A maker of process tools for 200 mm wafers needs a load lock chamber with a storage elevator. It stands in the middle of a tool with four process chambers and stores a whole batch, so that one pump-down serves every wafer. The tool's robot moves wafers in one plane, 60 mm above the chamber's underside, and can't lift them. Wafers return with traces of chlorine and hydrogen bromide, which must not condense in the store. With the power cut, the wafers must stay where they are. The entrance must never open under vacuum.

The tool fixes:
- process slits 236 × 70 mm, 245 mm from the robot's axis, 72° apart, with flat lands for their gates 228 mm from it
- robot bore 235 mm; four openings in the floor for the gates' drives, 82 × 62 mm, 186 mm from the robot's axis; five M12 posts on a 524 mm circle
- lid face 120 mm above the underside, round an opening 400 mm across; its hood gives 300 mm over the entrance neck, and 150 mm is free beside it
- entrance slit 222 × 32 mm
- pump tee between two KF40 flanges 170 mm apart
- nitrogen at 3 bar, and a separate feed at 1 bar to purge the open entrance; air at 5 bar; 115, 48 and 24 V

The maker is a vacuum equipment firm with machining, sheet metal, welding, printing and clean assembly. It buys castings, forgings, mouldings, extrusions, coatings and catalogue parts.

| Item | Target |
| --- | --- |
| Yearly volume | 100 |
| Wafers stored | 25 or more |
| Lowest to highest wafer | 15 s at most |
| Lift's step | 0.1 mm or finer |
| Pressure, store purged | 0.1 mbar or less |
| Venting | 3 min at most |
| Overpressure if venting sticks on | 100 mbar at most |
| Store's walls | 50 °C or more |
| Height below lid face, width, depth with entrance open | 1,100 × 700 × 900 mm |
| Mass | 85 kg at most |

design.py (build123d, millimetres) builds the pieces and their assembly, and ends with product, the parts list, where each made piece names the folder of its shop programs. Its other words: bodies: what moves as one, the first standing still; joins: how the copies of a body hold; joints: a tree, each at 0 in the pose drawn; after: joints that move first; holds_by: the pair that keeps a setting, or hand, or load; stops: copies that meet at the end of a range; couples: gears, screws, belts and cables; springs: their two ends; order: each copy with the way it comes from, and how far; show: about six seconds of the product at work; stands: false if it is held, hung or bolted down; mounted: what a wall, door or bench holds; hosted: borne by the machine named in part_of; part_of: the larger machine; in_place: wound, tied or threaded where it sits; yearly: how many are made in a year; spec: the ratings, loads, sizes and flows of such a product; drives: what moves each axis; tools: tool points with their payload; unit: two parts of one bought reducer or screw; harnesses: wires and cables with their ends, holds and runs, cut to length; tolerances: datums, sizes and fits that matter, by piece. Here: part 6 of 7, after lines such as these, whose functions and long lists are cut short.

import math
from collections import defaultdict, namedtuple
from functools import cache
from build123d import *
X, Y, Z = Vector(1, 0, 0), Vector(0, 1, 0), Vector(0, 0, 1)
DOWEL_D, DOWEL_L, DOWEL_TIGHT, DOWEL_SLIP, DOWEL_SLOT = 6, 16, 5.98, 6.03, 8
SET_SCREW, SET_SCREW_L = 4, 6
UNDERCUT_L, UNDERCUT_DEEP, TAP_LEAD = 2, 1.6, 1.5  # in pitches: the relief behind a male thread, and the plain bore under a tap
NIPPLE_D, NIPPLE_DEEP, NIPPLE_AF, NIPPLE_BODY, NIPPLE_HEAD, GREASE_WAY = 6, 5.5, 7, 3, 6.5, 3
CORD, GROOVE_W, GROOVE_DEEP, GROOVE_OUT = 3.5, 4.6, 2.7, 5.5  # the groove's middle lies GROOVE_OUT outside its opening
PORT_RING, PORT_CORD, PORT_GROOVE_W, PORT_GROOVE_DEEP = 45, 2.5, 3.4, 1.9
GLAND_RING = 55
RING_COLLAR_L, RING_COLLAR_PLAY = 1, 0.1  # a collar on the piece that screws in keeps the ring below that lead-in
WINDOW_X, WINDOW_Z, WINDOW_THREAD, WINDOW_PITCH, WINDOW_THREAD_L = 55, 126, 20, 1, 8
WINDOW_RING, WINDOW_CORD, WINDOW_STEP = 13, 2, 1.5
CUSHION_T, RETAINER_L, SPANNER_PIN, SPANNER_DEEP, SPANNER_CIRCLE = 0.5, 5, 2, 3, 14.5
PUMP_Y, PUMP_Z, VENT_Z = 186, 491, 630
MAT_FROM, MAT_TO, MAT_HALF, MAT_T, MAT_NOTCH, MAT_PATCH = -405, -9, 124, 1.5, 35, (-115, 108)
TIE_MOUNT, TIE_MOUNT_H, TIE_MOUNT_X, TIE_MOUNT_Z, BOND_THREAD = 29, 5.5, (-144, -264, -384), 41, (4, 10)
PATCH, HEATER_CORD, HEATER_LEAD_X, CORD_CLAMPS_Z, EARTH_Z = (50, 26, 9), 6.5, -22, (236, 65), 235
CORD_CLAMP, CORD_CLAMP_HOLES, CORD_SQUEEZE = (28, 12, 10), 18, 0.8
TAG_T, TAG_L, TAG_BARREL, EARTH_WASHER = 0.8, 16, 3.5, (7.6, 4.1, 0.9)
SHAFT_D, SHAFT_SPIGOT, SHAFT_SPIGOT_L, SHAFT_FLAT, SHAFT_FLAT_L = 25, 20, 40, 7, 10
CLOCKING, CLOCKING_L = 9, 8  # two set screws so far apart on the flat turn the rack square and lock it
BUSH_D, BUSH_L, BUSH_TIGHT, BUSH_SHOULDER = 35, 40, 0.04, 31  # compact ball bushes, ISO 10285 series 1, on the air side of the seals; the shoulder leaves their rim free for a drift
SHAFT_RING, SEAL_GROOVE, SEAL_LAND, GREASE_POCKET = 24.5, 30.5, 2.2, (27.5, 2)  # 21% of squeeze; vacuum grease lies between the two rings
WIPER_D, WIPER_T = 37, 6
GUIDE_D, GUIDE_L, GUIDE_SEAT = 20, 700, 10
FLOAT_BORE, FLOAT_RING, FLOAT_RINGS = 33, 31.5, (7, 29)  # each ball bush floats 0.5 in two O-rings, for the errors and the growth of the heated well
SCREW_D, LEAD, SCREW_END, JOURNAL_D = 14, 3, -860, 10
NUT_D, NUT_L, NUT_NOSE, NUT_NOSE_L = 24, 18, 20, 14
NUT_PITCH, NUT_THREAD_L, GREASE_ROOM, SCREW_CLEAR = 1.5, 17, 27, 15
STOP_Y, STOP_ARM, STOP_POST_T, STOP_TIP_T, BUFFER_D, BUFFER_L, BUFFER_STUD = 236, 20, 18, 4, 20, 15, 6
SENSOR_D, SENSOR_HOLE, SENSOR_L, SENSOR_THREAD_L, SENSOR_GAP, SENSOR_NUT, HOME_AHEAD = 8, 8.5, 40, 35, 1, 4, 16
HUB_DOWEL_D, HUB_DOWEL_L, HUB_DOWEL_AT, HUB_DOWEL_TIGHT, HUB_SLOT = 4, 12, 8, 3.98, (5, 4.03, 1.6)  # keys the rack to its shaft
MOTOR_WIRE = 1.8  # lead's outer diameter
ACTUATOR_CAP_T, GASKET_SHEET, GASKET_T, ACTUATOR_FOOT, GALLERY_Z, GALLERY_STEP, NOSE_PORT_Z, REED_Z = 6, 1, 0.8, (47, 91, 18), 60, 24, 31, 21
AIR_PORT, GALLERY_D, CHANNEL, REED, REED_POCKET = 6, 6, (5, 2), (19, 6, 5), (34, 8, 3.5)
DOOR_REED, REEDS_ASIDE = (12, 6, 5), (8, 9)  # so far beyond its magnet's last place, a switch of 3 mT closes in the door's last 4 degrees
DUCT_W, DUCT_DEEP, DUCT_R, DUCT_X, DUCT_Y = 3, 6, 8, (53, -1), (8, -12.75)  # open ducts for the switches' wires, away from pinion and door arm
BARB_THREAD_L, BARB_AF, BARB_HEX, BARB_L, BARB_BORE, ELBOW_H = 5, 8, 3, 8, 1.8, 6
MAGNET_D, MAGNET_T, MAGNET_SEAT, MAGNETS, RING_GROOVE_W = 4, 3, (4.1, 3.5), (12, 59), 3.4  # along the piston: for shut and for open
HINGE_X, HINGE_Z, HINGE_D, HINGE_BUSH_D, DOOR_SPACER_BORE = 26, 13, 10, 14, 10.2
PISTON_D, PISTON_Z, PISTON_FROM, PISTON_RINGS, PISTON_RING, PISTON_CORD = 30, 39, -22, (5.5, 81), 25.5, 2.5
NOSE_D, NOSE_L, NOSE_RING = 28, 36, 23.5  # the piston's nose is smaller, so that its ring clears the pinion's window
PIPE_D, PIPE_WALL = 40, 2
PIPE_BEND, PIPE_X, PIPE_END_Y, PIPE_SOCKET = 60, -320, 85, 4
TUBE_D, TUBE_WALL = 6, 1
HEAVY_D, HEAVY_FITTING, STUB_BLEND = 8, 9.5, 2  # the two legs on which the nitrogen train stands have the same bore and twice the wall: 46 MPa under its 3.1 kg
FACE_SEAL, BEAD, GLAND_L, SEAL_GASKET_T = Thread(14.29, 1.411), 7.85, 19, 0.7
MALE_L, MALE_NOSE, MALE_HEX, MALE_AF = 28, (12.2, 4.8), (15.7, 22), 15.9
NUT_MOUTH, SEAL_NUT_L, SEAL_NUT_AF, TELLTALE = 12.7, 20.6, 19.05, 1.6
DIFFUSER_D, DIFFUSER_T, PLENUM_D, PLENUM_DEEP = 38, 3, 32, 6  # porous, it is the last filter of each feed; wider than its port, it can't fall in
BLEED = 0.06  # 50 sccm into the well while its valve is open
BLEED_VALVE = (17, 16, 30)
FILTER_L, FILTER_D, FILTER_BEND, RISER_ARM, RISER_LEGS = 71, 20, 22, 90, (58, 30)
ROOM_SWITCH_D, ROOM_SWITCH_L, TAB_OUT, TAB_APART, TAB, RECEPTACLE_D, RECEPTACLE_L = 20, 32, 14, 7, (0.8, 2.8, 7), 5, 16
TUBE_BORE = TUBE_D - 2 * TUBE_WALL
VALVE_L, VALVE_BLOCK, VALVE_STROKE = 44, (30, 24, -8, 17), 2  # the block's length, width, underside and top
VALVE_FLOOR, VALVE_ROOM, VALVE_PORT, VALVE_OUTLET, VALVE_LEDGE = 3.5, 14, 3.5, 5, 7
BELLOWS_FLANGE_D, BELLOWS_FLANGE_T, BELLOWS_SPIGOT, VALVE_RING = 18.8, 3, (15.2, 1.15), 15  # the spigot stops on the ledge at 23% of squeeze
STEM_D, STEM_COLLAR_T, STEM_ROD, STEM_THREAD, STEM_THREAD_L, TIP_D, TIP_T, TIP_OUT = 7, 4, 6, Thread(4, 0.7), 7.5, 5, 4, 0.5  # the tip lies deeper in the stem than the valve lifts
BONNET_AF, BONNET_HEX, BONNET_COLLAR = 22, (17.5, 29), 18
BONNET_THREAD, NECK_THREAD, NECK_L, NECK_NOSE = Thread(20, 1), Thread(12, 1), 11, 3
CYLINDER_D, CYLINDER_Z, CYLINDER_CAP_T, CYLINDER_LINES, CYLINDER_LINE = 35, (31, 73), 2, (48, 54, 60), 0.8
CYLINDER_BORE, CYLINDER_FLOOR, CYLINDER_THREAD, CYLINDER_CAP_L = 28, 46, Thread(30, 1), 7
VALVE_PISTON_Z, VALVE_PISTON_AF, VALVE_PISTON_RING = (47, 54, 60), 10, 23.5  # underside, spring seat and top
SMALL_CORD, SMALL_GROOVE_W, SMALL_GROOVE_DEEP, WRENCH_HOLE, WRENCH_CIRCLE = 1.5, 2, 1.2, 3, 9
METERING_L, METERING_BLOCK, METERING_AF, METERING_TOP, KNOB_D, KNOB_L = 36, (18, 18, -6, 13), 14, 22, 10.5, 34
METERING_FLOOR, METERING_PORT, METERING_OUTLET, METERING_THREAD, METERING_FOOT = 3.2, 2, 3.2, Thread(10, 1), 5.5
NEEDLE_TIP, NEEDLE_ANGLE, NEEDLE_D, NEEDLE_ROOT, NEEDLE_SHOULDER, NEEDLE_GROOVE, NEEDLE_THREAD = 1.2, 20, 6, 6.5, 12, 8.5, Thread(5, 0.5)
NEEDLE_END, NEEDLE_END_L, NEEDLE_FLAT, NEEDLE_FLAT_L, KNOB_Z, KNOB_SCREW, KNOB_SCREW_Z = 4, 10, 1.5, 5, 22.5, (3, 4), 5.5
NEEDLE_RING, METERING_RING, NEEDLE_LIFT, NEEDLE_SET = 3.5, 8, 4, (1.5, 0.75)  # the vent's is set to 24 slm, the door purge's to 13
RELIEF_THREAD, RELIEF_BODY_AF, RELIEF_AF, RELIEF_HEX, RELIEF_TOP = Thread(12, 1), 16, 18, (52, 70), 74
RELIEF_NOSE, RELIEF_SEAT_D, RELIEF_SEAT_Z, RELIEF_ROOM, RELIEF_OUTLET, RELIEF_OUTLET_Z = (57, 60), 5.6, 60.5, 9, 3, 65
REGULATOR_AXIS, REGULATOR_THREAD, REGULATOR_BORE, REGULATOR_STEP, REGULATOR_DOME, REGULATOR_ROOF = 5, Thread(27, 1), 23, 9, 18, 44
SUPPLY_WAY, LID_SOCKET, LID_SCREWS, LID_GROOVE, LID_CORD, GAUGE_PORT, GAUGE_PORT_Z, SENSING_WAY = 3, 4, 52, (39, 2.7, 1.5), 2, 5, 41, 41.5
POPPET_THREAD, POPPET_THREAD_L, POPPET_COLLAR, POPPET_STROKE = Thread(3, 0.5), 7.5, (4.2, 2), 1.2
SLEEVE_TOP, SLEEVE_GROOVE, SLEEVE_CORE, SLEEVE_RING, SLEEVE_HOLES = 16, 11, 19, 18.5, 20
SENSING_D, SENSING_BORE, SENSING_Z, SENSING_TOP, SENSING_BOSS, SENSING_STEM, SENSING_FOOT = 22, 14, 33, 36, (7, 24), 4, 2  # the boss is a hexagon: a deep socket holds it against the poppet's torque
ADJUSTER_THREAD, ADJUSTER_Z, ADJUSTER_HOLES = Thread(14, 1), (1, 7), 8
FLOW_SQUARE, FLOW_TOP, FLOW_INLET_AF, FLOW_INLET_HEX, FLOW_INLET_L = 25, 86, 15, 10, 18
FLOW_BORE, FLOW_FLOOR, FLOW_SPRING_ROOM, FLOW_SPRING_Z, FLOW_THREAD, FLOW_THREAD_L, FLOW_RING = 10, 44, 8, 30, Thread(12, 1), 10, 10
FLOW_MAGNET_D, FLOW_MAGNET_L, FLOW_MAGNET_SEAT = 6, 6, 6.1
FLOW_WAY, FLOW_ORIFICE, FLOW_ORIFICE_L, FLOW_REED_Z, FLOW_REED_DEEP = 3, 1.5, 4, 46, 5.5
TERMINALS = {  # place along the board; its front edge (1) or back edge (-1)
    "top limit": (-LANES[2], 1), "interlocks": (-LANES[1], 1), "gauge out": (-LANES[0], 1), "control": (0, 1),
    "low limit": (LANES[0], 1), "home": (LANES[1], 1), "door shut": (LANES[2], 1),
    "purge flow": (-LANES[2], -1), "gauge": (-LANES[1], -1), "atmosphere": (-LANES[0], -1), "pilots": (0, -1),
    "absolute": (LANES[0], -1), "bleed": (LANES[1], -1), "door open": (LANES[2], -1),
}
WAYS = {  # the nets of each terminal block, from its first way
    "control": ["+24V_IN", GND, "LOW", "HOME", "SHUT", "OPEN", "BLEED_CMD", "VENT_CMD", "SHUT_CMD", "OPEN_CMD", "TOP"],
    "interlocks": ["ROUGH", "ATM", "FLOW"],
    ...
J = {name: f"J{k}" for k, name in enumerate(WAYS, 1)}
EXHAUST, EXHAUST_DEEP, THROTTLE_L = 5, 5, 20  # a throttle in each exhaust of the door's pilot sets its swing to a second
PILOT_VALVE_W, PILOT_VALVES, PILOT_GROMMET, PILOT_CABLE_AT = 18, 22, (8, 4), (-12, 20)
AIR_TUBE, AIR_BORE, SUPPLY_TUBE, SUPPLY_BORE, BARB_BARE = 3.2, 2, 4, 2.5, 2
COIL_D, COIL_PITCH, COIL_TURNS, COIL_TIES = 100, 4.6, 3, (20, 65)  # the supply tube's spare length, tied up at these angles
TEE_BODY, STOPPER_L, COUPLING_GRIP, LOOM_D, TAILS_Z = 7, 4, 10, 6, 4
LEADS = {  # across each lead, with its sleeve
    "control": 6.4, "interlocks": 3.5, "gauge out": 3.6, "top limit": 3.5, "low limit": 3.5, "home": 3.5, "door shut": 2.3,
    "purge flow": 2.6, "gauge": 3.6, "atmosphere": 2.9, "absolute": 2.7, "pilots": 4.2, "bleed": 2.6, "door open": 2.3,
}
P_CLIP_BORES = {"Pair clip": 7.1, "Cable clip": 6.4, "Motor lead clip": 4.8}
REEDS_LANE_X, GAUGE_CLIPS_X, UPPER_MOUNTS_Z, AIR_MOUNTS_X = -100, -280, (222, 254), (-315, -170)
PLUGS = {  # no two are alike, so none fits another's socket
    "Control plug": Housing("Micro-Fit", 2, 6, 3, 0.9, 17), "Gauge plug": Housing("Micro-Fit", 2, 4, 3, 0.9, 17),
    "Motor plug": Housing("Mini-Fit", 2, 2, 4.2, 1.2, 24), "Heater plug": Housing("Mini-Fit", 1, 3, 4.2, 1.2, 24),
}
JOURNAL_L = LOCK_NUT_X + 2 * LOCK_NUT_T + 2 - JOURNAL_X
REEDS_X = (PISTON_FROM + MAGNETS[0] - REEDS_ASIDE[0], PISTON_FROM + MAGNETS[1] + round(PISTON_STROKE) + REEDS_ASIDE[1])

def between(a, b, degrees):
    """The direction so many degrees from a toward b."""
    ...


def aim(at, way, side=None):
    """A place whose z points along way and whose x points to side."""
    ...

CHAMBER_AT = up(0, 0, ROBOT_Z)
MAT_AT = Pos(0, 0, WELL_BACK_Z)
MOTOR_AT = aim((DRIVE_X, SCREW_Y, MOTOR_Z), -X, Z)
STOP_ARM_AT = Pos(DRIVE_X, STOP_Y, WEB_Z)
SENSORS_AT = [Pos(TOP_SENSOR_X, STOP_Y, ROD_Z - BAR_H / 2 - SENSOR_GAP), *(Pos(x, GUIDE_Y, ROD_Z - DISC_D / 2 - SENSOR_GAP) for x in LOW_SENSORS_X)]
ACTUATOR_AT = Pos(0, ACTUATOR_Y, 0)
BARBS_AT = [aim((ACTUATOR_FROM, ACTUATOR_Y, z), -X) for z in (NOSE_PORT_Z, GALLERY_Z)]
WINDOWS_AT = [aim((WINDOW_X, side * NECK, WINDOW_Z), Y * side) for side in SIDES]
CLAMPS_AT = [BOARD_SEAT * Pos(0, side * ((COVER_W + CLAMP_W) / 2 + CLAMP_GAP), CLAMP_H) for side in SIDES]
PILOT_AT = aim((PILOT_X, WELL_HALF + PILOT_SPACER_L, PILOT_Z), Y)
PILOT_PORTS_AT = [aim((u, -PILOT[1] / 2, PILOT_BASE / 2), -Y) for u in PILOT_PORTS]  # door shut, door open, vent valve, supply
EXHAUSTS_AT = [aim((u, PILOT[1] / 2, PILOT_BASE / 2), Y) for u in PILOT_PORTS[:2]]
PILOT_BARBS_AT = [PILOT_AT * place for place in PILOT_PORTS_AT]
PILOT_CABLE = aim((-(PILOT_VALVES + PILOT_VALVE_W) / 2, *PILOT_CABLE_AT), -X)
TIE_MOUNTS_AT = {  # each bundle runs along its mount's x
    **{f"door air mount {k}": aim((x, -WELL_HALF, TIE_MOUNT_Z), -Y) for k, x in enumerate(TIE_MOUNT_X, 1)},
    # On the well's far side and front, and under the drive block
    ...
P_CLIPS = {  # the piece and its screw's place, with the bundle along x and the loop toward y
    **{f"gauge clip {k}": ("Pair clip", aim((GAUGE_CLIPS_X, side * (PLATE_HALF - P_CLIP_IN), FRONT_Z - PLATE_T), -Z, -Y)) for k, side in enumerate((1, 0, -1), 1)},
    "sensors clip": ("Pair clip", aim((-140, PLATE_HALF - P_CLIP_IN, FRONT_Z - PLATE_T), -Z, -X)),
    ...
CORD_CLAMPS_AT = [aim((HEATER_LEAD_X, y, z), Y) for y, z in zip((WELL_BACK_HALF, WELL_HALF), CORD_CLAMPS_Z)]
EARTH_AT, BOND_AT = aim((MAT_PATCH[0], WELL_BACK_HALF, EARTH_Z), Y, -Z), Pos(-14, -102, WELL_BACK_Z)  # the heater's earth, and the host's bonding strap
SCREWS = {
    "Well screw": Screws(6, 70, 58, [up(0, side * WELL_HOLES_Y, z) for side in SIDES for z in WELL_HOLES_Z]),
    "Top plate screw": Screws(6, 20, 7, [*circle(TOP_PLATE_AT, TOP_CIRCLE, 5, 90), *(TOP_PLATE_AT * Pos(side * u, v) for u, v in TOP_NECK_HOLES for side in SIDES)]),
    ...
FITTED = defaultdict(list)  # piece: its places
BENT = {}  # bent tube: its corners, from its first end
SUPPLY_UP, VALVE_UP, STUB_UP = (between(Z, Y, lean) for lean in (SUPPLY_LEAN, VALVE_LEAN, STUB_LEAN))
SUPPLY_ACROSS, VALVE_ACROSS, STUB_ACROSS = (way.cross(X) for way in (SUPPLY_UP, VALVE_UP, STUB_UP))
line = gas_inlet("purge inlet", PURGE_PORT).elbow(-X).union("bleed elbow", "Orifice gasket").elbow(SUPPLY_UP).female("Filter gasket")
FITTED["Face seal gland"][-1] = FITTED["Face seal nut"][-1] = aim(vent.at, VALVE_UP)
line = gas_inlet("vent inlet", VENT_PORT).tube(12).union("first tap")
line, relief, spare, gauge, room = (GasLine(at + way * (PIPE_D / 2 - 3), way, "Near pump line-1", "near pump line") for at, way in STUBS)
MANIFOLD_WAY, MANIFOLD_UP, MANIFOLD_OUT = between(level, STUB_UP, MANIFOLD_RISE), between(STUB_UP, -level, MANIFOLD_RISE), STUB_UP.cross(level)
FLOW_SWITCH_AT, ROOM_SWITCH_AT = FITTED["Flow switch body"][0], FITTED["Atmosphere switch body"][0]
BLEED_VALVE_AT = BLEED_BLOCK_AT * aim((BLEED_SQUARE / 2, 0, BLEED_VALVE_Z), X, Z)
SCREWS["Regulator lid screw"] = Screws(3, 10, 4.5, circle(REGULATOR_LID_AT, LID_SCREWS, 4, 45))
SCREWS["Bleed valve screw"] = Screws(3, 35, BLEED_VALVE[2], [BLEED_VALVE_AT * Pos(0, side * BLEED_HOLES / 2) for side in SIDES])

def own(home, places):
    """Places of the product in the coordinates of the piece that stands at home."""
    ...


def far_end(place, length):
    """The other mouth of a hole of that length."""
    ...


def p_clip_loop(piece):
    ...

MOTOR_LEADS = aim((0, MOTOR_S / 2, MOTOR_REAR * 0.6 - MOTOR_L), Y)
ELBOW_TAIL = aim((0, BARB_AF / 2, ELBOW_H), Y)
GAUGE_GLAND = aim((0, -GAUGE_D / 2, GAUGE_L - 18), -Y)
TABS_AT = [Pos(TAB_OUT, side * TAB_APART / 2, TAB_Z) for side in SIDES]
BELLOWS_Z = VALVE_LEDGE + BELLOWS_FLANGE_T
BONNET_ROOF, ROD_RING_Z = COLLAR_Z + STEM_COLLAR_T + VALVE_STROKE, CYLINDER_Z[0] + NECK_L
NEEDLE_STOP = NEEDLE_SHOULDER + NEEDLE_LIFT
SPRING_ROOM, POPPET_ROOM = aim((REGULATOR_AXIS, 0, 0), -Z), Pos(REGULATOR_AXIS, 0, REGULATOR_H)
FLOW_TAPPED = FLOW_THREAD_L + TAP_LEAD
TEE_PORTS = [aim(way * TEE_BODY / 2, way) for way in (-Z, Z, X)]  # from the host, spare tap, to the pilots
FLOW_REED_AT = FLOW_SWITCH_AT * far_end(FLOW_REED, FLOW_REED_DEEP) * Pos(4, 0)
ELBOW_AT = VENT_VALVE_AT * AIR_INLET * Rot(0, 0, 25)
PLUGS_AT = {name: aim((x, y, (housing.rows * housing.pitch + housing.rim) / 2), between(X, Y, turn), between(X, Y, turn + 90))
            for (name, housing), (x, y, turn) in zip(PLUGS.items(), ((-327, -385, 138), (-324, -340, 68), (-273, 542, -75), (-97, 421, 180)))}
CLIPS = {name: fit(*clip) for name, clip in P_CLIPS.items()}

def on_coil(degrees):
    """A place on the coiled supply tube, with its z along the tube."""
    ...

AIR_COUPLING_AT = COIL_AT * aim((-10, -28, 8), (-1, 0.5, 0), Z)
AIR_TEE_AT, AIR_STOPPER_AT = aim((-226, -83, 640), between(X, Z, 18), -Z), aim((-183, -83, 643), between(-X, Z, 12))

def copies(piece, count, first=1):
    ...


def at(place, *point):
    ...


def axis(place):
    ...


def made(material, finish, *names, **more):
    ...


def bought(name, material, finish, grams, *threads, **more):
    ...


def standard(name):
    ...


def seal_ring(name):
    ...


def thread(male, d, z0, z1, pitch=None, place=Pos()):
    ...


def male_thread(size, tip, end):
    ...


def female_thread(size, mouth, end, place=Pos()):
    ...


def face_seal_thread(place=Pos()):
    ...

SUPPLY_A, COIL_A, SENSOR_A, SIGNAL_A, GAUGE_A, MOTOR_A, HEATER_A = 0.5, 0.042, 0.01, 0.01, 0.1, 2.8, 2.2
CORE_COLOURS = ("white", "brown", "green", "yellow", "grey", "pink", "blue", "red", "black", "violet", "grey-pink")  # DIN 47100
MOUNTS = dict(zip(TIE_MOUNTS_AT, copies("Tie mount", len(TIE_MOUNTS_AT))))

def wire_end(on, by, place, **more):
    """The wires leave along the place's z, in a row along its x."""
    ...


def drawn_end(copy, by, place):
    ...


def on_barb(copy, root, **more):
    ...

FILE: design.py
def hold(place, **how):
    return {**how, "at": at(place), "along": axis(place)}


def on_mounts(across, *names):
    """Ties round a bundle so thick."""
    return {name: hold(TIE_MOUNTS_AT[name] * aim((0, 0, TIE_MOUNT_H + across / 2), X), tie=MOUNTS[name]) for name in names}


def on_tube(piece, leg, along, aside):
    """A tie round this leg of a gas tube and the bundle that lies beside it."""
    start, end = BENT.get(piece, [Vector(), Z])[leg:leg + 2]
    return hold(Pos(aside) * FITTED[piece][0] * aim(start, end - start) * Pos(0, 0, along), tie=f"{piece}-1")


def sleeve_ends(name, start, end):
    """Both ends of a sleeve on a free stretch of cable or tube."""
    return {f"{name} {k}": hold(aim(point, Vector(end) - Vector(start))) for k, point in enumerate((start, end), 1)}


def lying(*points):
    """On the floor."""
    return [(x, y, TAILS_Z) for x, y in points]


ENDS = {
    **{ref: {"board": "Interconnect board-1", "ref": ref} for ref in J.values()},
    **{name.lower(): drawn_end(f"{name}-1", "{} {}x{}".format(*housing), PLUGS_AT[name]) for name, housing in PLUGS.items()},
    **{name: wire_end(copy, "lead", far_end(place, SENSOR_L))
       for name, copy, place in zip(("top limit", "low limit", "home"), ("Limit sensor-1", "Limit sensor-2", "Home sensor-1"), SENSORS_AT)},
    **{name: wire_end(copy, "lead", ACTUATOR_AT * aim((x, DOOR_REED[1] / 2, REED_Z - DOOR_REED[2] / 2), Y), pitch=1)
       for name, copy, x in zip(("door shut", "door open"), copies("Door reed switch", 2), REEDS_X)},
    "pilots": wire_end("Pilot valves-1", "lead", PILOT_AT * PILOT_CABLE * Pos(0, 0, PILOT_GROMMET[1])),
    "bleed": wire_end("Bleed valve-1", "lead", BLEED_VALVE_AT * Pos(5.5, 0, BLEED_VALVE[2]) * Rot(0, 0, 90), pitch=1.2),
    "purge flow": wire_end("Flow reed switch-1", "lead", FLOW_REED_AT * aim((-REED[0] / 2, 0, 1.5 - REED[2]), -X), pitch=1.2),
    "absolute": wire_end("Absolute switch-1", "lead", FITTED["Absolute switch"][0] * aim((-18, -4, MALE_L), -Z), pitch=1.2),
    "gauge": wire_end("Vacuum gauge-1", "lead", FITTED["Vacuum gauge"][0] * GAUGE_GLAND * Pos(0, 0, 14)),
    **{f"tab {k}": drawn_end(f"Crimp receptacle-{k}", f"spade {TAB[1]}", ROOM_SWITCH_AT * place * Pos(0, 0, RECEPTACLE_L)) | {"on": "Atmosphere switch body-1"}
       for k, place in enumerate(TABS_AT, 1)},
    "motor": wire_end("Stepper motor case-1", "lead", MOTOR_AT * MOTOR_LEADS, pitch=MOTOR_WIRE),
    "mat": wire_end("Heater mat-1", "lead", MAT_AT * Pos(*MAT_PATCH) * aim((PATCH[0] / 2, 0, (MAT_T + PATCH[2]) / 2), X)),
    "mat earth": wire_end("Heater mat-1", "lead", MAT_AT * Pos(*MAT_PATCH) * aim((0, PATCH[1] / 2, (MAT_T + PATCH[2]) / 2), Y)),
    "earth": wire_end("Elevator well-1", "ring M4", EARTH_AT * aim((-TAG_L, 0, TAG_BARREL / 2), -X, Z), drawn="Earth tag-1"),
    **{name: on_barb(copy, place * Pos(0, 0, BARB_HEX)) for name, copy, place in zip(
        ("opening side", "shutting side", "shut port", "open port", "vent port", "supply port"), (*copies("Hose barb", 5), "Supply barb-1"), BARBS_AT + PILOT_BARBS_AT)},
    **{name: on_barb("Air tee-1", AIR_TEE_AT * place, drawn="Air tee-1") for name, place in zip(("tee inlet", "tee tap", "tee outlet"), TEE_PORTS)},
    "vent valve": on_barb("Elbow barb-1", ELBOW_AT * ELBOW_TAIL),
    "air plug": drawn_end("Air plug-1", "fitting", AIR_COUPLING_AT * aim((0, 0, COUPLING_GRIP), -Z)),
    "tube plug": on_barb("Tube plug-1", AIR_STOPPER_AT, drawn="Tube plug-1"),
}
HOLDS = {
    **{f"{J[name]} clamp": hold(CLAMPS_AT[side < 0] * aim((u, 0, 0), Y), by="Lead clamp-2" if side > 0 else "Wire clamp-2") for name, (u, side) in TERMINALS.items()},
    **{f"cord clamp {k}": hold(place * aim((0, 0, (HEATER_CORD - CORD_SQUEEZE) / 2), Y), by=f"Cord clamp-{k}") for k, place in enumerate(CORD_CLAMPS_AT, 1)},
    **{name: hold(place * p_clip_loop(piece), by=CLIPS[name]) for name, (piece, place) in P_CLIPS.items()},
    **on_mounts(2 * AIR_TUBE, "trunk mount", *(name for name in MOUNTS if name.startswith("door air"))),
    **on_mounts(3, "door open mount", *(name for name in MOUNTS if name.startswith("reeds"))),
    **on_mounts(AIR_TUBE + SUPPLY_TUBE, "pilot air mount"),
    **on_mounts(LEADS["pilots"] + LEADS["door open"], "pilots mount"),
    **on_mounts(LEADS["top limit"], "top limit mount"),
    **on_mounts(HEATER_CORD, "cord mount"),
    **{f"coil {turn + 1}{letter}": hold(on_coil(angle + 360 * turn), by=tie)
       for turn in range(COIL_TURNS) for letter, angle, tie in zip("ab", COIL_TIES, copies("Coil tie", 2))},
    "pump line tie": hold(aim((PIPE_X, -112, PUMP_Z - (PIPE_D + LOOM_D) / 2), Y), tie="Near pump line-1"),
    # Ties on the gas lines and the stop arm, silicone in the actuator's ducts, and the places where bundles part
    "tap tie": on_tube("Gas tube 165", 0, 18, between(VALVE_ACROSS, -X, 45) * (TUBE_D + LOOM_D) / 2),
    "purge arm tie": on_tube("Gas tube 60", 0, 25, -VALVE_UP * (TUBE_D + AIR_TUBE + SUPPLY_TUBE) / 2),
    "riser tie": on_tube("Riser tube", 1, 55, Y * (TUBE_D + SUPPLY_TUBE) / 2),
    "manifold tie": on_tube("Manifold bend", 1, 11, between(-MANIFOLD_OUT, MANIFOLD_UP, 40) * (TUBE_D + SUPPLY_TUBE) / 2),
    "flow switch tie": hold(FLOW_SWITCH_AT * Pos(0, FLOW_SQUARE / 2 + 1, 21), tie="Flow switch body-1"),
    "stop arm tie": hold(STOP_ARM_AT * aim((-45, -(STOP_ARM + LEADS["top limit"]) / 2, -STOP_ARM / 2), X), tie="Stop arm-1"),
    **{f"duct {k}": hold(ACTUATOR_AT * aim((x, y, DUCT_DEEP - DUCT_W / 2), way), by="glue", on="Actuator body-1")
       for k, (x, y, way) in enumerate(((DUCT_X[0], -2, Y), (HINGE_X, DUCT_Y[1], X), (DUCT_X[1], 15, Y), (REEDS_X[0], 16, Y)), 1)},
    "sensors fork": hold(P_CLIPS["sensors clip"][1] * p_clip_loop("Pair clip") * Pos(0, 0, 40)),
    "tabs fork": hold(aim((-272, -94, 487), (-1, -0.8, 0.9))),
    "trunk fork": hold(aim((-315, 5, 350), (0.2, 1, -0.6))),
    # White markers, and the end of the motor's sleeve
    **sleeve_ends("cable marker", *lying((-534, 190), (-534, 160))),
    **sleeve_ends("control marker", *lying((-368, -346), (-345, -368))),
    **sleeve_ends("gauge marker", *lying((-303, -292), (-315, -319))),
    **sleeve_ends("heater marker", *lying((-160, 436), (-135, 426))),
    **sleeve_ends("door air marker", *lying((-478, -65), (-476, -45))),
    **sleeve_ends("supply marker", (-198, -64, 485), (-198, -62, 465)),
    "motor sleeve": hold(aim((-275, 505, TAILS_Z), between(Y, X, 12))),
    # Sleeves against chafing, where the control cable passes the front plate's corner and the heater's cord the lift's drive
    **sleeve_ends("control guard", *lying((-497, -50), (-474, -155))),
    **sleeve_ends("cord guard", *lying((-45, 195), (-215, 375))),
}


def lay(*via, **more):
    """Ends and holds in turn; between them the free length, and the points along which the fitter leads it."""
    return {"via": [list(step) if isinstance(step, tuple) else step for step in via], **more}


def to_board(ref):
    """Through its vee in the clamp, and on into its terminal block."""
    return f"{ref} clamp", 19.5, ref


def harness(name, after, *runs, **conductors):
    stops = [step for run in runs for step in run["via"] if isinstance(step, str)]
    return {"name": name, "after": after, "ends": {k: ENDS[k] for k in stops if k in ENDS}, "holds": {k: HOLDS[k] for k in stops if k not in ENDS}, "runs": list(runs), **conductors}


def cable(name, kind, amps, colours=CORE_COLOURS, to=None, first_pin=1):
    """From the terminal block of this name to its unit, or to a plug."""
    return {"kind": kind, "d": LEADS[name], "from": J[name], "to": to or name,
            "cores": [[net, str(k + 1), str(k + first_pin), colours[k], amps[k]] for k, net in enumerate(WAYS[name])]}


def sensor_cable(name):
    return cable(name, "3x0.14 black PUR cable", (SENSOR_A + SIGNAL_A, SIGNAL_A, SENSOR_A), ("brown", "black", "blue"))


def unit_wires(name, size, colours, amps):
    """The single leads that a unit comes with, to its terminal block."""
    return [[net, f"{J[name]}.{k + 1}", f"{name}.{k + 1}", f"{size} {colours[k]}", amps[k]] for k, net in enumerate(WAYS[name])]


def hose(colour, d, bore, start, to):
    return {"kind": f"{colour} PA12 hose {d}x{bore}", "d": d, "from": start, "to": to}


HARNESSES = [
    harness("Air inlet", "Air tee-1",
            lay("air plug", 115, at(on_coil(-40)), "coil 1a", 39.5, "coil 1b", 270, *[at(on_coil(a)) for a in range(110, 380, 45)], "coil 2a", 39.5, "coil 2b", 270,
                *[at(on_coil(a)) for a in range(470, 740, 45)], "coil 3a", 39.5, "coil 3b", 150, (-100, -140, 564), (-145, -132, 570), (-180, -138, 580), "manifold tie", 175,
                (-231, -119, 588), (-249, -104, 581), (-252, -80, 577), (-251, -60, 590), (-255, -64, 613), (-250, -79, 631), "tee inlet"),
            cables=[hose("white", SUPPLY_TUBE, SUPPLY_BORE, "air plug", "tee inlet")]),
    harness("Spare air tap", "Air tee-1", lay("tee tap", 36.5, "tube plug"), cables=[hose("white", SUPPLY_TUBE, SUPPLY_BORE, "tee tap", "tube plug")]),
    harness("Pilot air", "Air tee-1",
            lay("tee outlet", 84, (-221, -90, 600), "riser tie", 91, (-206, -86, 520), "supply marker 1"),
            lay("supply marker 1", 20, "supply marker 2", cover="white shrink"),
            lay("supply marker 2", 132, (-202, -64, 425), (-208, -74, 392), (-222, -80, 370), "purge arm tie"),
            lay("vent valve", 148, (-180, -130, 334), (-192, -106, 336), (-218, -90, 358), "purge arm tie"),
            lay("purge arm tie", 289, (-262, -32, 358), (-252, 30, 336), (-232, 110, 298), (-210, 136, 264), "pilot air mount"),
            lay("pilot air mount", 142, (-115, 148, 250), (-76, 159, 230), "vent port"),
            lay("pilot air mount", 158, (-110, 148, 255), (-64, 159, 234), "supply port"),
            cables=[hose("white", SUPPLY_TUBE, SUPPLY_BORE, "tee outlet", "supply port"), hose("white", AIR_TUBE, AIR_BORE, "vent port", "vent valve")]),
    harness("Door air", "Air tee-1",
            lay("shutting side", 125, (-62, -184, 48), (-95, -168, 33), "door air mount 1"),
            lay("opening side", 195, (-56, -192, 26), (-72, -224, 8), (-98, -228, 4), (-108, -200, 18), (-114, -162, 36), "door air mount 1"),
            lay("door air mount 1", 120, "door air mount 2", 120, "door air mount 3", 166, (-430, -149, 34), (-470, -142, 24), (-484, -105, 8), "door air marker 1"),
            lay("door air marker 1", 20, "door air marker 2", cover="white shrink"),
            lay("door air marker 2", 219, *lying((-474, 50), (-474, 135)), "door air clip", 176,
                (-430, 162, 50), (-416, 164, 105), "door air mount 4", 91, (-353, 144, 208), "door air mount 5", 145, "door air mount 6"),
            lay("door air mount 6", 100, (-125, 148, 220), (-99, 159, 212), "shut port"),
            lay("door air mount 6", 114, (-120, 146, 223), (-87, 158, 215), "open port"),
            cables=[hose("yellow", AIR_TUBE, AIR_BORE, "shut port", "shutting side"), hose("yellow", AIR_TUBE, AIR_BORE, "open port", "opening side")]),
    harness("Heater", "Earth tag-1",
            lay("mat", 103, (-62, 113, 280), (-34, 130, 273), "cord clamp 1", 91, (HEATER_LEAD_X, 143, 198), "cord mount", 86, "cord clamp 2", 103,
                (-24, 150, 16), (-32, 176, 5), "cord guard 1"),
            lay("cord guard 1", 247.5, "cord guard 2", cover="sleeve"),
            lay("cord guard 2", 160, *lying((-242, 420), (-228, 454), (-192, 450)), "heater marker 1"),
            lay("heater marker 1", 27, "heater marker 2", cover="white shrink"), lay("heater marker 2", 38.5, "heater plug"),
            cables=[{"kind": "3x0.75 black silicone cable", "d": HEATER_CORD, "from": "heater plug", "to": "mat",
                     "cores": [["L", "1", "1", "brown", HEATER_A], ["PE", "2", "2", "green-yellow", 0], ["N", "3", "3", "blue", HEATER_A]]}]),
    # The cord's earth core passes through the mat's patch unbroken
    harness("Heater earth", "Earth tag-1", lay("mat earth", 38, (MAT_PATCH[0], 134, 270), "earth"), wires=[["PE", "mat earth.1", "earth.1", "0.75 mm2 silicone green-yellow"]]),
    harness("Motor", "Motor plug-1",
            lay("motor", 93, (-326, 346, 32), (-360, 346, 36), "motor clip", 235, (-372, 356, 86), (-352, 390, 72), (-334, 420, 40), (-292, 460, 8), "motor sleeve", cover="white sleeve"),
            lay("motor sleeve", 38, "motor plug"),
            wires=[[net, f"motor plug.{k}", f"motor.{k}", f"AWG20 {colour}", MOTOR_A]
                   for k, (net, colour) in enumerate((("A+", "black"), ("A-", "green"), ("B+", "red"), ("B-", "blue")), 1)]),
    harness("Control", "Lead clamp-1",
            lay(*to_board("J1")[::-1], 131, (-268, 153, 30), (-305, 151, 9), "control clip", 285,
                *lying((-400, 168), (-455, 235), (-495, 265), (-528, 248)), "cable marker 1"),
            lay("cable marker 1", 30, "cable marker 2", cover="white shrink"), lay("cable marker 2", 213.5, "control guard 1"),
            lay("control guard 1", 107.5, "control guard 2", cover="sleeve"), lay("control guard 2", 221, *lying((-452, -228), (-417, -296)), "control marker 1"),
            lay("control marker 1", 32, "control marker 2", cover="white shrink"), lay("control marker 2", 25, "control plug"),
            cables=[cable("control", "12x0.14 black PUR cable", [SUPPLY_A] * 2 + [SIGNAL_A] * 9, to="control plug")]),
    harness("Gauge and interlocks", "Lead clamp-1",
            lay("gauge clip 1", 84, (-289, 159, 12), (-283, 165, 32), *to_board("J3")),
            lay("gauge clip 1", 83, (-293, 159, 12), (-292, 165, 32), *to_board("J2")),
            lay("gauge clip 1", 140, "gauge clip 2", 140, "gauge clip 3", 157, *lying((-280, -182), (-276, -220), (-286, -258)), "gauge marker 1"),
            lay("gauge marker 1", 29.5, "gauge marker 2", cover="white shrink"), lay("gauge marker 2", 23, "gauge plug"),
            cables=[cable("gauge out", "4x0.14 black PTFE cable", [GAUGE_A] * 4, to="gauge plug"),
                    cable("interlocks", "3x0.14 black PUR cable", [SIGNAL_A] * 3, to="gauge plug", first_pin=5)]),
    harness("Top limit", "Lead clamp-1",
            lay("top limit", 69, (-468, 231, 15), (-450, 223, 20), "stop arm tie", 83, (-395, 202, 35), "top limit mount", 92, (-320, 170, 37), (-302, 156, 50), *to_board("J4")),
            cables=[sensor_cable("top limit")]),
    harness("Lift and door", "Lead clamp-1",
            lay("low limit", 86, (-127, 203, 10), (-118, 180, 7), (-120, 158, 8), "sensors clip"),
            lay("home", 88, (-112, 203, 10), (-110, 180, 7), (-118, 156, 8), "sensors clip"),
            lay("sensors clip", 40, "sensors fork"),
            lay("sensors fork", 104, (-212, 151, 11), (-234, 154, 34), *to_board("J5")),
            lay("sensors fork", 94, (-206, 151, 13), (-224, 154, 36), *to_board("J6")),
            lay("sensors fork", 85, (-200, 151, 15), (-215, 154, 38), *to_board("J7"), cover="sleeve"),
            lay("door open", 35, (70, -176, 13), (63, -176.5, 5), "duct 1", 33, (48, -196.7, 4.5), "duct 2", 50, (4, -196.7, 4.5), "duct 3", 77,
                (-7, -145, 9), (-20, -124, 14), "reeds mount 1", cover="sleeve"),
            lay("door shut", 24, (-14, -176, 13), "duct 4", 66, (-23, -130, 13), "reeds mount 1", 123, (-88, -105, 15), "reeds mount 2", 145, "reeds mount 3", 66,
                (-104, 138, 12), (-120, 150, 8), "sensors clip", cover="sleeve"),
            lay("reeds mount 3", 83, (REEDS_LANE_X, 138, 15), (REEDS_LANE_X, 147, 28), "door open mount", 135, (-112, 146, 125), (-128, 146, 168), "pilots mount", 98,
                (-182, 149, 188), (-195, 152, 206), (-210, 154, 211), *to_board("J14"), cover="sleeve"),
            lay("pilots", 65, (-124, 160, 177), "pilots mount", 150, (-185, 154, 192), (-205, 160, 215), (-232, 162, 224), (-255, 156, 212), *to_board("J12")),
            cables=[sensor_cable("low limit"), sensor_cable("home"), cable("pilots", "5x0.14 black PUR cable", (COIL_A, COIL_A, 2 * COIL_A, COIL_A, COIL_A))],
            wires=[wire for name in ("door shut", "door open") for wire in unit_wires(name, "AWG26 PTFE", ("brown", "blue"), [SIGNAL_A] * 2)]),
    # Over the heater mat the wires are PTFE, in a sleeve of silicone on glass; under the KF40 flange they dip to leave the host's clamp its room
    harness("Instruments", "Lead clamp-1",
            lay("absolute", 205, (-314, -145, 592), (-326, -122, 574), (-340, -116, 535), (-343, -122, 495), (-335, -130, 473), (-324, -126, 468), "pump line tie", cover="twisted"),
            lay("tab 1", 27, (-262, -85, 479), "tabs fork"), lay("tab 2", 31, (-263, -86, 473), "tabs fork"),
            lay("tabs fork", 145, (-296, -116, 508), (-322, -132, 513), (-342, -134, 493), (-332, -135, 471), "pump line tie", cover="twisted"),
            lay("gauge", 198, (-369, -272, 446), (-354, -258, 443), (-348, -220, 436), (-332, -165, 448), "pump line tie"),
            lay("pump line tie", 85, (PIPE_X, -96, 467), (-304, -94, 444), (-277, -81, 436), "tap tie", cover="red sleeve", dressed=True),
            lay("tap tie", 130, (-284, -76, 394), (-308, -40, 368), "trunk fork", 184, (-292, 65, 320), (-270, 122, 296), "trunk mount", cover="red sleeve"),
            lay("purge flow", 20.5, "flow switch tie", 124, (-276, -6, 420), (-300, -8, 392), (-315, -10, 366), "trunk fork", cover="twisted"),
            lay("bleed", 90, (-372, -12, 362), (-335, -12, 361), "trunk fork", cover="twisted"),
            *[lay("trunk mount", length, *to_board(ref), cover="sleeve") for ref, length in (("J8", 83), ("J10", 73), ("J11", 78), ("J13", 85))],
            lay("trunk mount", 77, *to_board("J9")),
            cables=[cable("gauge", "4x0.14 red PTFE cable", [GAUGE_A] * 4, CORE_COLOURS[3::-1])],
            wires=[*unit_wires("absolute", "AWG24 PTFE", ("yellow-red", "yellow", "yellow-black"), (COIL_A + SIGNAL_A, SIGNAL_A, COIL_A)),
                   *unit_wires("purge flow", "AWG24 PTFE", ["red"] * 2, [SIGNAL_A] * 2), *unit_wires("bleed", "AWG24 PTFE", ("red", "black"), [COIL_A] * 2),
                   *[[net, f"J10.{k}", f"tab {k}.1", "AWG22 PTFE yellow", COIL_A + SIGNAL_A] for k, net in enumerate(WAYS["atmosphere"], 1)]]),
]

# ---------------------------------------------------------------- pieces, joints and order
ALUMINIUM, STAINLESS, PURE = "aluminium 6061-T6", "stainless steel 304", "stainless steel 316L"
BRIGHT, BROWN, RED, WHITE, BLACK = "stainless steel", "#7a4a30 plastic", "#c8452e plastic", "#eeeeea plastic", "black rubber"
BEIGE, BLUE = "#b8a988 plastic", "#4a68b8 plastic"
LEAD_SCREW = "rolled lead screw Tr14 x 3 with turned, cross-drilled journal and bronze nut"
STEPPER = "NEMA stepper motor 23, 56 x 76, D shaft 8, 1.9 N m"
SENSOR = bought("inductive sensor M8 x 40, flush, 2 mm on any metal, PNP 24 V, with PUR cable 3 x 0.14", STAINLESS, BRIGHT, 15, thread(True, SENSOR_D, -SENSOR_THREAD_L, 0, 1))
BUFFER = "rubber buffer 20 x 15 with stud M6 x 18"
CONNECTOR = bought("face seal 1/4 male weld connector, 316L", PURE, BRIGHT, 26, face_seal_thread())
GLAND = "face seal 1/4 weld gland with female nut, 316L"
HEAVY_END = f"{HEAVY_D} x {(HEAVY_D - TUBE_BORE) / 2:g}"
HEAVY_GLAND = f"face seal 1/4 weld gland for tube {HEAVY_END} with female nut, 316L"
ATMOSPHERE_SWITCH = "pressure switch, closes at room pressure, 24 V 1 A, face seal 1/4 male"
KNOBS = ((1, "vent knob"), (2, "purge knob"))
KNOB_RANGES = [[360 * (end - lift) / NEEDLE_THREAD.pitch for end in (0, NEEDLE_LIFT)] for lift in NEEDLE_SET]

product = {
    "name": "Load lock chamber with storage elevator",
    "part_of": "four-chamber process tool for 200 mm wafers",
    "yearly": 100,
    "pieces": {
        **made(ALUMINIUM, "aluminium", "Top plate", "Elevator well", "Front plate", "Gland plate", "Seal housing", "Seal cap", "Rack base", "Rack comb", "Rack tie",
               "End bar", "Bearing block", "Motor plate", "Gear guard", "Sensor bracket", "Entrance door", "Door arm", "Pivot block", "Actuator body", "Actuator cap", "Reed carrier"),
        **made(ALUMINIUM, "black paint", "Stop arm"),
        **made("aluminium 5052-H32", "aluminium", "Board cover"),
        **made("stainless steel 440C", "chrome", "Lift shaft"),
        **made(STAINLESS, BRIGHT, "Shaft cap", "Stop disc"),
        **made(STAINLESS, BRIGHT, "Window retainer", threads=[thread(True, WINDOW_THREAD, RETAINER_L, 0, WINDOW_PITCH)]),
        **made(ALUMINIUM, "aluminium", "Chamber body", threads=[thread(False, WINDOW_THREAD, 0, -WINDOW_THREAD_L, WINDOW_PITCH, place) for place in own(CHAMBER_AT, WINDOWS_AT)]),
        **made("stainless steel 303", BRIGHT, "Door pinion", "Motor gear", "Metering knob"),
        **made("stainless steel 17-4PH", BRIGHT, "Idler stud", "Door shaft"),
        **made("bronze CuSn12", "bronze", "Idler gear"),
        **made("stainless steel 304L", BRIGHT, "Pump flange", "KF40 flange", "Far pump line", "Near pump line"),
        **made(PURE, BRIGHT, "Gas flange", "Heavy gas tube 12", *BENT, *sorted(name for name in FITTED if name.startswith("Gas tube"))),
        **made("brass C360", "brass", "Driven gear", "Bearing spacer", "Bearing sleeve", "Bush keeper", "Door spacer", "Actuator piston"),
        **made("PEEK", BEIGE, "Relief poppet", "Flow piston"),
        **made("phenolic laminate", BROWN, "Pilot spacer"),
        **made("PET", WHITE, "Window cushion"),
        **made("acetal (POM)", "black plastic", "Lead clamp", "Wire clamp", "Cord clamp"),
        **made("quartz glass", "clear", "Sensor window"),
        **made("rubber NBR", BLACK, "Stop pad", "Actuator gasket"),
        **made("FR4", "green plastic", "Interconnect board"),

        **made(PURE, BRIGHT, "Vent valve body", threads=[female_thread(BONNET_THREAD, VALVE_BLOCK[3], VALVE_LEDGE + TAP_LEAD)]),
        **made(PURE, BRIGHT, "Vent valve stem", threads=[male_thread(STEM_THREAD, VALVE_PISTON_Z[0] + STEM_THREAD_L, VALVE_PISTON_Z[0])]),
        **made(STAINLESS, BRIGHT, "Vent valve bonnet", threads=[male_thread(BONNET_THREAD, BELLOWS_Z, BONNET_HEX[0]), male_thread(NECK_THREAD, ROD_RING_Z - NECK_NOSE, CYLINDER_Z[0])]),
        **made(ALUMINIUM, "aluminium", "Vent valve cylinder",
               threads=[female_thread(NECK_THREAD, CYLINDER_Z[0], ROD_RING_Z - TAP_LEAD), female_thread(CYLINDER_THREAD, CYLINDER_Z[1], CYLINDER_Z[1] - CYLINDER_CAP_L - TAP_LEAD)]),
        **made(ALUMINIUM, "aluminium", "Vent valve cap", threads=[male_thread(CYLINDER_THREAD, CYLINDER_Z[1] - CYLINDER_CAP_L, CYLINDER_Z[1])]),
        **made("brass C360", "brass", "Vent valve piston", threads=[female_thread(STEM_THREAD, VALVE_PISTON_Z[0], VALVE_PISTON_Z[0] + STEM_THREAD_L + TAP_LEAD)]),
        **made(PURE, BRIGHT, "Metering valve body", threads=[female_thread(METERING_THREAD, METERING_BLOCK[3], METERING_FLOOR + TAP_LEAD)]),
        **made("bronze CuAl10", "nickel", "Metering bonnet", threads=[male_thread(METERING_THREAD, METERING_FOOT, METERING_BLOCK[3] - RING_COLLAR_L), female_thread(NEEDLE_THREAD, METERING_TOP, NEEDLE_STOP)]),
        **made("stainless steel 17-4PH", BRIGHT, "Metering needle", threads=[male_thread(NEEDLE_THREAD, KNOB_Z, NEEDLE_SHOULDER)]),
        **made(PURE, BRIGHT, "Relief valve body", threads=[face_seal_thread(), male_thread(RELIEF_THREAD, RELIEF_NOSE[0], RELIEF_HEX[0] - UNDERCUT_L)]),
        **made(STAINLESS, BRIGHT, "Relief valve cap", threads=[female_thread(RELIEF_THREAD, RELIEF_HEX[0], RELIEF_NOSE[1] - TAP_LEAD)]),
        **made(PURE, BRIGHT, "Regulator body", threads=[female_thread(REGULATOR_THREAD, 0, TAP_LEAD - REGULATOR_STEP, SPRING_ROOM)]),
        **made(PURE, BRIGHT, "Regulator poppet", threads=[male_thread(POPPET_THREAD, SENSING_TOP - POPPET_THREAD_L, SENSING_TOP)]),
        **made(PURE, BRIGHT, "Regulator piston", threads=[female_thread(POPPET_THREAD, SENSING_TOP, SENSING_TOP - POPPET_THREAD_L - 1)]),
        **made(PURE, BRIGHT, "Regulator sleeve", threads=[male_thread(REGULATOR_THREAD, REGULATOR_STEP - TAP_LEAD, 0), female_thread(ADJUSTER_THREAD, 0, SLEEVE_TOP)]),
        **made("brass C360", "brass", "Regulator adjuster", threads=[male_thread(ADJUSTER_THREAD, *ADJUSTER_Z)]),
        **made(PURE, BRIGHT, "Bleed block", threads=[face_seal_thread()]),
        **made(PURE, BRIGHT, "Flow switch body", threads=[face_seal_thread(), female_thread(FLOW_THREAD, FLOW_TOP, FLOW_TOP - FLOW_TAPPED)]),

        **made(PURE, BRIGHT, "Flow switch inlet", threads=[male_thread(FLOW_THREAD, FLOW_TOP - FLOW_THREAD_L, FLOW_TOP - RING_COLLAR_L)]),
        **made(PURE, BRIGHT, "Bellows flange", "Vent bellows", "Regulator bellows", "Regulator lid", "Weld stub", "Flow orifice"),
        **made("PCTFE", WHITE, "Vent valve tip", "Regulator seat"),
        **made("rubber FKM", BROWN, "Relief seal"),
        **made("spring steel", "oiled spring steel", "Vent valve spring", "Regulator spring"),
        **made(STAINLESS, BRIGHT, "Relief spring", "Flow spring"),

        **{name: standard(f"ISO4762 M{m}x{length}") for name, (m, length, _, _) in SCREWS.items()},  # the vented ones are bought drilled through
        "Set screw": standard(f"ISO4026 M{SET_SCREW}x{SET_SCREW_L}"),  # set screws, and all screws of lift drive and door, take medium thread lock
        "Clocking screw": standard(f"ISO4026 M{SET_SCREW}x{CLOCKING_L}"),
        "Knob set screw": standard("ISO4026 M{}x{}".format(*KNOB_SCREW)),
        "Carrier washer": standard("ISO7089 M3"),
        "Clip washer": standard("ISO7089 M3"),
        "Dowel": standard(f"ISO2338 {DOWEL_D}x{DOWEL_L}"),
        "Vented hub dowel": standard(f"ISO2338 {HUB_DOWEL_D}x{HUB_DOWEL_L}"),  # bought with an air flat
        "Cross pin": bought("slotted spring pin ISO 8752 3 x 16, heavy duty, 6.32 kN", "spring steel", "oiled spring steel", 0.528, flexible=True),
        "Lock nut": standard(f"ISO4035 M{JOURNAL_D}x0.75"),
        "Sensor nut": standard(f"ISO4035 M{SENSOR_D}x1"),
        "Bearing inner ring": {"bought": "BEARING 6000"},
        "Bearing outer ring": {"bought": "BEARING 6000"},
        "Piston magnet": {"bought": f"MAGNET {MAGNET_D}x{MAGNET_T}"},
        "Window O-ring": seal_ring(f"ORING {WINDOW_RING}x{WINDOW_CORD}"),
        "Port O-ring": seal_ring(f"ORING {PORT_RING}x{PORT_CORD}"),
        "Gland O-ring": seal_ring(f"ORING {GLAND_RING}x{PORT_CORD}"),
        "Shaft O-ring": seal_ring(f"ORING {SHAFT_RING}x{CORD}"),
        "Bush O-ring": seal_ring(f"ORING {FLOAT_RING}x{PISTON_CORD}"),
        "Piston O-ring": seal_ring(f"ORING {PISTON_RING}x{PISTON_CORD}"),
        "Piston nose O-ring": seal_ring(f"ORING {NOSE_RING}x{PISTON_CORD}"),
        "Vent valve O-ring": seal_ring(f"ORING {VALVE_RING}x{SMALL_CORD}"),
        "Stem O-ring": seal_ring(f"ORING {STEM_ROD}x{SMALL_CORD}"),
        "Vent piston O-ring": seal_ring(f"ORING {VALVE_PISTON_RING}x{PISTON_CORD}"),
        "Bonnet O-ring": seal_ring(f"ORING {METERING_RING}x{SMALL_CORD}"),
        "Needle O-ring": seal_ring(f"ORING {NEEDLE_RING}x{SMALL_CORD}"),
        "Regulator sleeve O-ring": seal_ring(f"ORING {SLEEVE_RING}x{PISTON_CORD}"),
        "Regulator lid O-ring": seal_ring(f"ORING {LID_GROOVE[0]}x{LID_CORD}"),
        "Flow switch O-ring": seal_ring(f"ORING {FLOW_RING}x{SMALL_CORD}"),
        "Slit O-ring": seal_ring("O-ring 183 x 3.5, FKM"),
        "Valve seat O-ring": seal_ring("O-ring 92 x 3.5, FKM"),
        "Top plate O-ring": seal_ring("O-ring 620 x 3.5, FKM"),
        "Lid O-ring": seal_ring("O-ring 532 x 3.5, FKM"),
        "Robot O-ring": seal_ring("O-ring 240 x 3.5, FKM"),
        "Well O-ring": seal_ring("O-ring 260 x 3.5, FKM"),
        "Door O-ring": seal_ring("O-ring 165 x 3.5, FKM, 60 Shore"),

        "Guide rod": bought("hardened ground shaft 20 h6 x 700, ends tapped M6", "steel", "#7d6a52 paint", 1720, thread(False, 6, 0, 14), thread(False, 6, GUIDE_L, GUIDE_L - 14)),
        "Linear ball bush": bought("linear ball bush 20 x 32 x 42, sealed at both ends, with oil hole, 882 N", "steel", "steel", 87),
        "Shaft bush": bought(f"compact linear ball bush {SHAFT_D} x {BUSH_D} x {BUSH_L}, drawn cup, sealed at both ends, PFPE grease, 1990 N", "steel", "steel", 66),
        "Shaft wiper": bought(f"metal-cased rod wiper {SHAFT_D} x {WIPER_D} x {WIPER_T}", "rubber PU", "steel", 5),
        "Grease nipple": bought("stainless cone-head lubricating nipple M6", STAINLESS, BRIGHT, 3, thread(True, NIPPLE_D, -NIPPLE_DEEP, 0)),
        "Lead screw": bought(LEAD_SCREW, "steel", "#94604a paint", 620, thread(True, JOURNAL_D, 17 - JOURNAL_L, -JOURNAL_L, 0.75)),
        "Lead nut": bought(LEAD_SCREW, "bronze", "bronze", 65, thread(True, NUT_NOSE, 0, -NUT_NOSE_L, NUT_PITCH)),
        "Circlip": bought("bore circlip DIN 472 26 x 1.2, groove 27.2 x 1.3", "spring steel", "blackened spring steel", 1.593, flexible=True),
        "Stepper motor case": bought(STEPPER, "die-cast aluminium", "aluminium", 105.8),
        "Stepper motor stator": bought(STEPPER, "laminated steel", "black paint", 934.8),
        "Stepper motor shaft": bought(STEPPER, "stainless steel 303", "ground steel", 9.4),
        "Buffer stud": bought(BUFFER, "steel", "zinc steel", 8, thread(True, BUFFER_STUD, 0, -STOP_POST_T)),
        "Buffer rubber": bought(BUFFER, "rubber", RED, 5),
        "Limit sensor": SENSOR,
        "Home sensor": SENSOR,

        "Pivot bush": bought("sintered bronze bush 10 x 14 x 10", "bronze", "bronze", 5),
        "Hose barb": bought("hose barb M6 for 3.2 x 2 tube", "brass", "nickel", 3, thread(True, AIR_PORT, 0, -BARB_THREAD_L)),
        "Supply barb": bought("hose barb M6 for 4 x 2.5 tube", "brass", "nickel", 3, thread(True, AIR_PORT, 0, -BARB_THREAD_L)),
        "Elbow barb": bought("swivel elbow barb M6 for 3.2 x 2 tube", "brass", "nickel", 5, thread(True, AIR_PORT, 0, -BARB_THREAD_L)),
        "Door reed switch": bought("miniature reed switch, closes at 3 mT, lead at its side, 24 V 0.1 A", "plastic", "black plastic", 1),
        "Pilot valves": bought("manifold with two solenoid pilot valves 5/2, one of them bistable with two coils, 24 V 1 W, to 60 C, with cable 5 x 0.14", "aluminium", "dark grey plastic", 180,
                               *[thread(False, AIR_PORT, 0, -BARB_THREAD_L - 2, place=place) for place in PILOT_PORTS_AT],
                               *[thread(False, EXHAUST, 0, -EXHAUST_DEEP - 2, place=place) for place in EXHAUSTS_AT]),
        "Exhaust throttle": bought("exhaust throttle M5 with silencer and lock nut", "brass", "nickel", 5, thread(True, EXHAUST, 0, -EXHAUST_DEEP)),
        "Air plug": bought("quick coupling plug for 4 x 2.5 tube", "acetal (POM)", WHITE, 2),
        "Air tee": bought("barbed tee for 4 x 2.5 tube", "nylon", WHITE, 1),
        "Tube plug": bought("barbed blanking plug for 4 x 2.5 tube", "nylon", WHITE, 0.2),
        "Tie mount": bought("self-adhesive cable tie mount 29 x 29, acrylic adhesive, to 105 C", "nylon", "#ddd09a plastic", 2),
        **{piece: bought(f"P-clip {bore}, heat-stabilised, to 105 C", "nylon", "black plastic", 0.6) for piece, bore in P_CLIP_BORES.items()},
        "Coil tie": bought("cable tie 2.5 x 100, black", "nylon", "black plastic", 0.3, flexible=True),

        "Weld elbow": bought("miniature butt weld elbow 6, 316L", PURE, BRIGHT, 5),
        "Weld tee": bought("miniature butt weld tee 6, 316L", PURE, BRIGHT, 6),
        "Weld cross": bought("miniature butt weld cross 6, 316L", PURE, BRIGHT, 7),
        "Face seal male": CONNECTOR,
        "Nitrogen inlet": {**CONNECTOR, "hosted": True},  # the nut on it is the host's
        "Face seal gland": bought(GLAND, PURE, BRIGHT, 7),
        "Face seal nut": bought(GLAND, PURE, BRIGHT, 27, thread(False, FACE_SEAL.d, GLAND_L + NUT_MOUTH, GLAND_L, FACE_SEAL.pitch)),
        "Heavy weld elbow": bought(f"miniature butt weld elbow {HEAVY_END}, 316L", PURE, BRIGHT, 9),
        "Heavy weld tee": bought(f"miniature butt weld tee {HEAVY_END}, 316L", PURE, BRIGHT, 11),
        "Heavy face seal male": bought(f"face seal 1/4 male weld connector for tube {HEAVY_END}, 316L", PURE, BRIGHT, 27, face_seal_thread()),
        "Heavy face seal gland": bought(HEAVY_GLAND, PURE, BRIGHT, 9),
        "Heavy face seal nut": bought(HEAVY_GLAND, PURE, BRIGHT, 27, female_thread(FACE_SEAL, GLAND_L + NUT_MOUTH, GLAND_L)),
        "Face seal cap": bought("face seal 1/4 cap, 316L", PURE, BRIGHT, 40, thread(False, FACE_SEAL.d, -NUT_MOUTH, 0, FACE_SEAL.pitch)),
        "Face seal plug": bought("face seal 1/4 plug, 316L", PURE, BRIGHT, 28, face_seal_thread()),
        "Face seal gasket": bought("face seal 1/4 gasket, 316L", PURE, BRIGHT, 0.5),
        "Orifice gasket": bought(f"face seal 1/4 gasket with orifice {BLEED}, 316L", PURE, BRIGHT, 0.6),
        "Filter gasket": bought("face seal 1/4 gasket with sintered filter 0.5 um, 316L", PURE, BRIGHT, 0.6),
        "Diffuser": bought(f"porous sintered disc {DIFFUSER_D} x {DIFFUSER_T}, media grade 5, 316L", PURE, BRIGHT, 17),
        "Bleed valve": bought("solenoid diaphragm valve 2/2, normally closed, for a sub-base, with its FKM port seals, 24 V 1 W", "PEEK", "dark grey plastic", 30),
        "Gas filter": bought("in-line gas filter, face seal 1/4 male, 316L", PURE, BRIGHT, 110, face_seal_thread(), face_seal_thread(aim((0, 0, FILTER_L), -Z))),
        "Gauge port plug": bought("hexagon plug M5 with captive FKM seal, 316L", PURE, BRIGHT, 2, thread(True, GAUGE_PORT, -4, 0)),
        "Vacuum gauge": bought("convection Pirani gauge head, face seal 1/4 male", STAINLESS, "aluminium", 140, face_seal_thread()),
        "Absolute switch": bought("absolute pressure switch 13 mbar, three wires, PNP 24 V 1 W, face seal 1/4 male", PURE, "aluminium", 230, face_seal_thread()),
        "Atmosphere switch body": bought(ATMOSPHERE_SWITCH, PURE, BRIGHT, 30, face_seal_thread()),
        "Atmosphere switch cap": bought(ATMOSPHERE_SWITCH, "nylon", WHITE, 6),
        "Crimp receptacle": bought("insulated crimp receptacle 2.8 x 0.8", "brass", RED, 0.6),
        "Flow magnet": bought(f"ring magnet {FLOW_MAGNET_D} x {FLOW_WAY} x {FLOW_MAGNET_L}, samarium cobalt, nickel plated", "samarium cobalt", "nickel", 1.1),
        "Flow reed switch": bought("reed switch for cylinders, 24 V 0.1 A", "plastic", "black plastic", 3),

        "Heater mat": bought("silicone heater mat 115 V 250 W with thermostat and thermal fuse, and sheathed cord 3 x 0.75", "silicone rubber", "#d4573a plastic", 200),
        "Earth tag": bought("ring terminal M4", "copper", "tin", 1),
        "Earth washer": bought("spring lock washer M4, DIN 127 B, 4.1 x 7.6 x 0.9", "stainless spring steel 301", BRIGHT, 0.2),
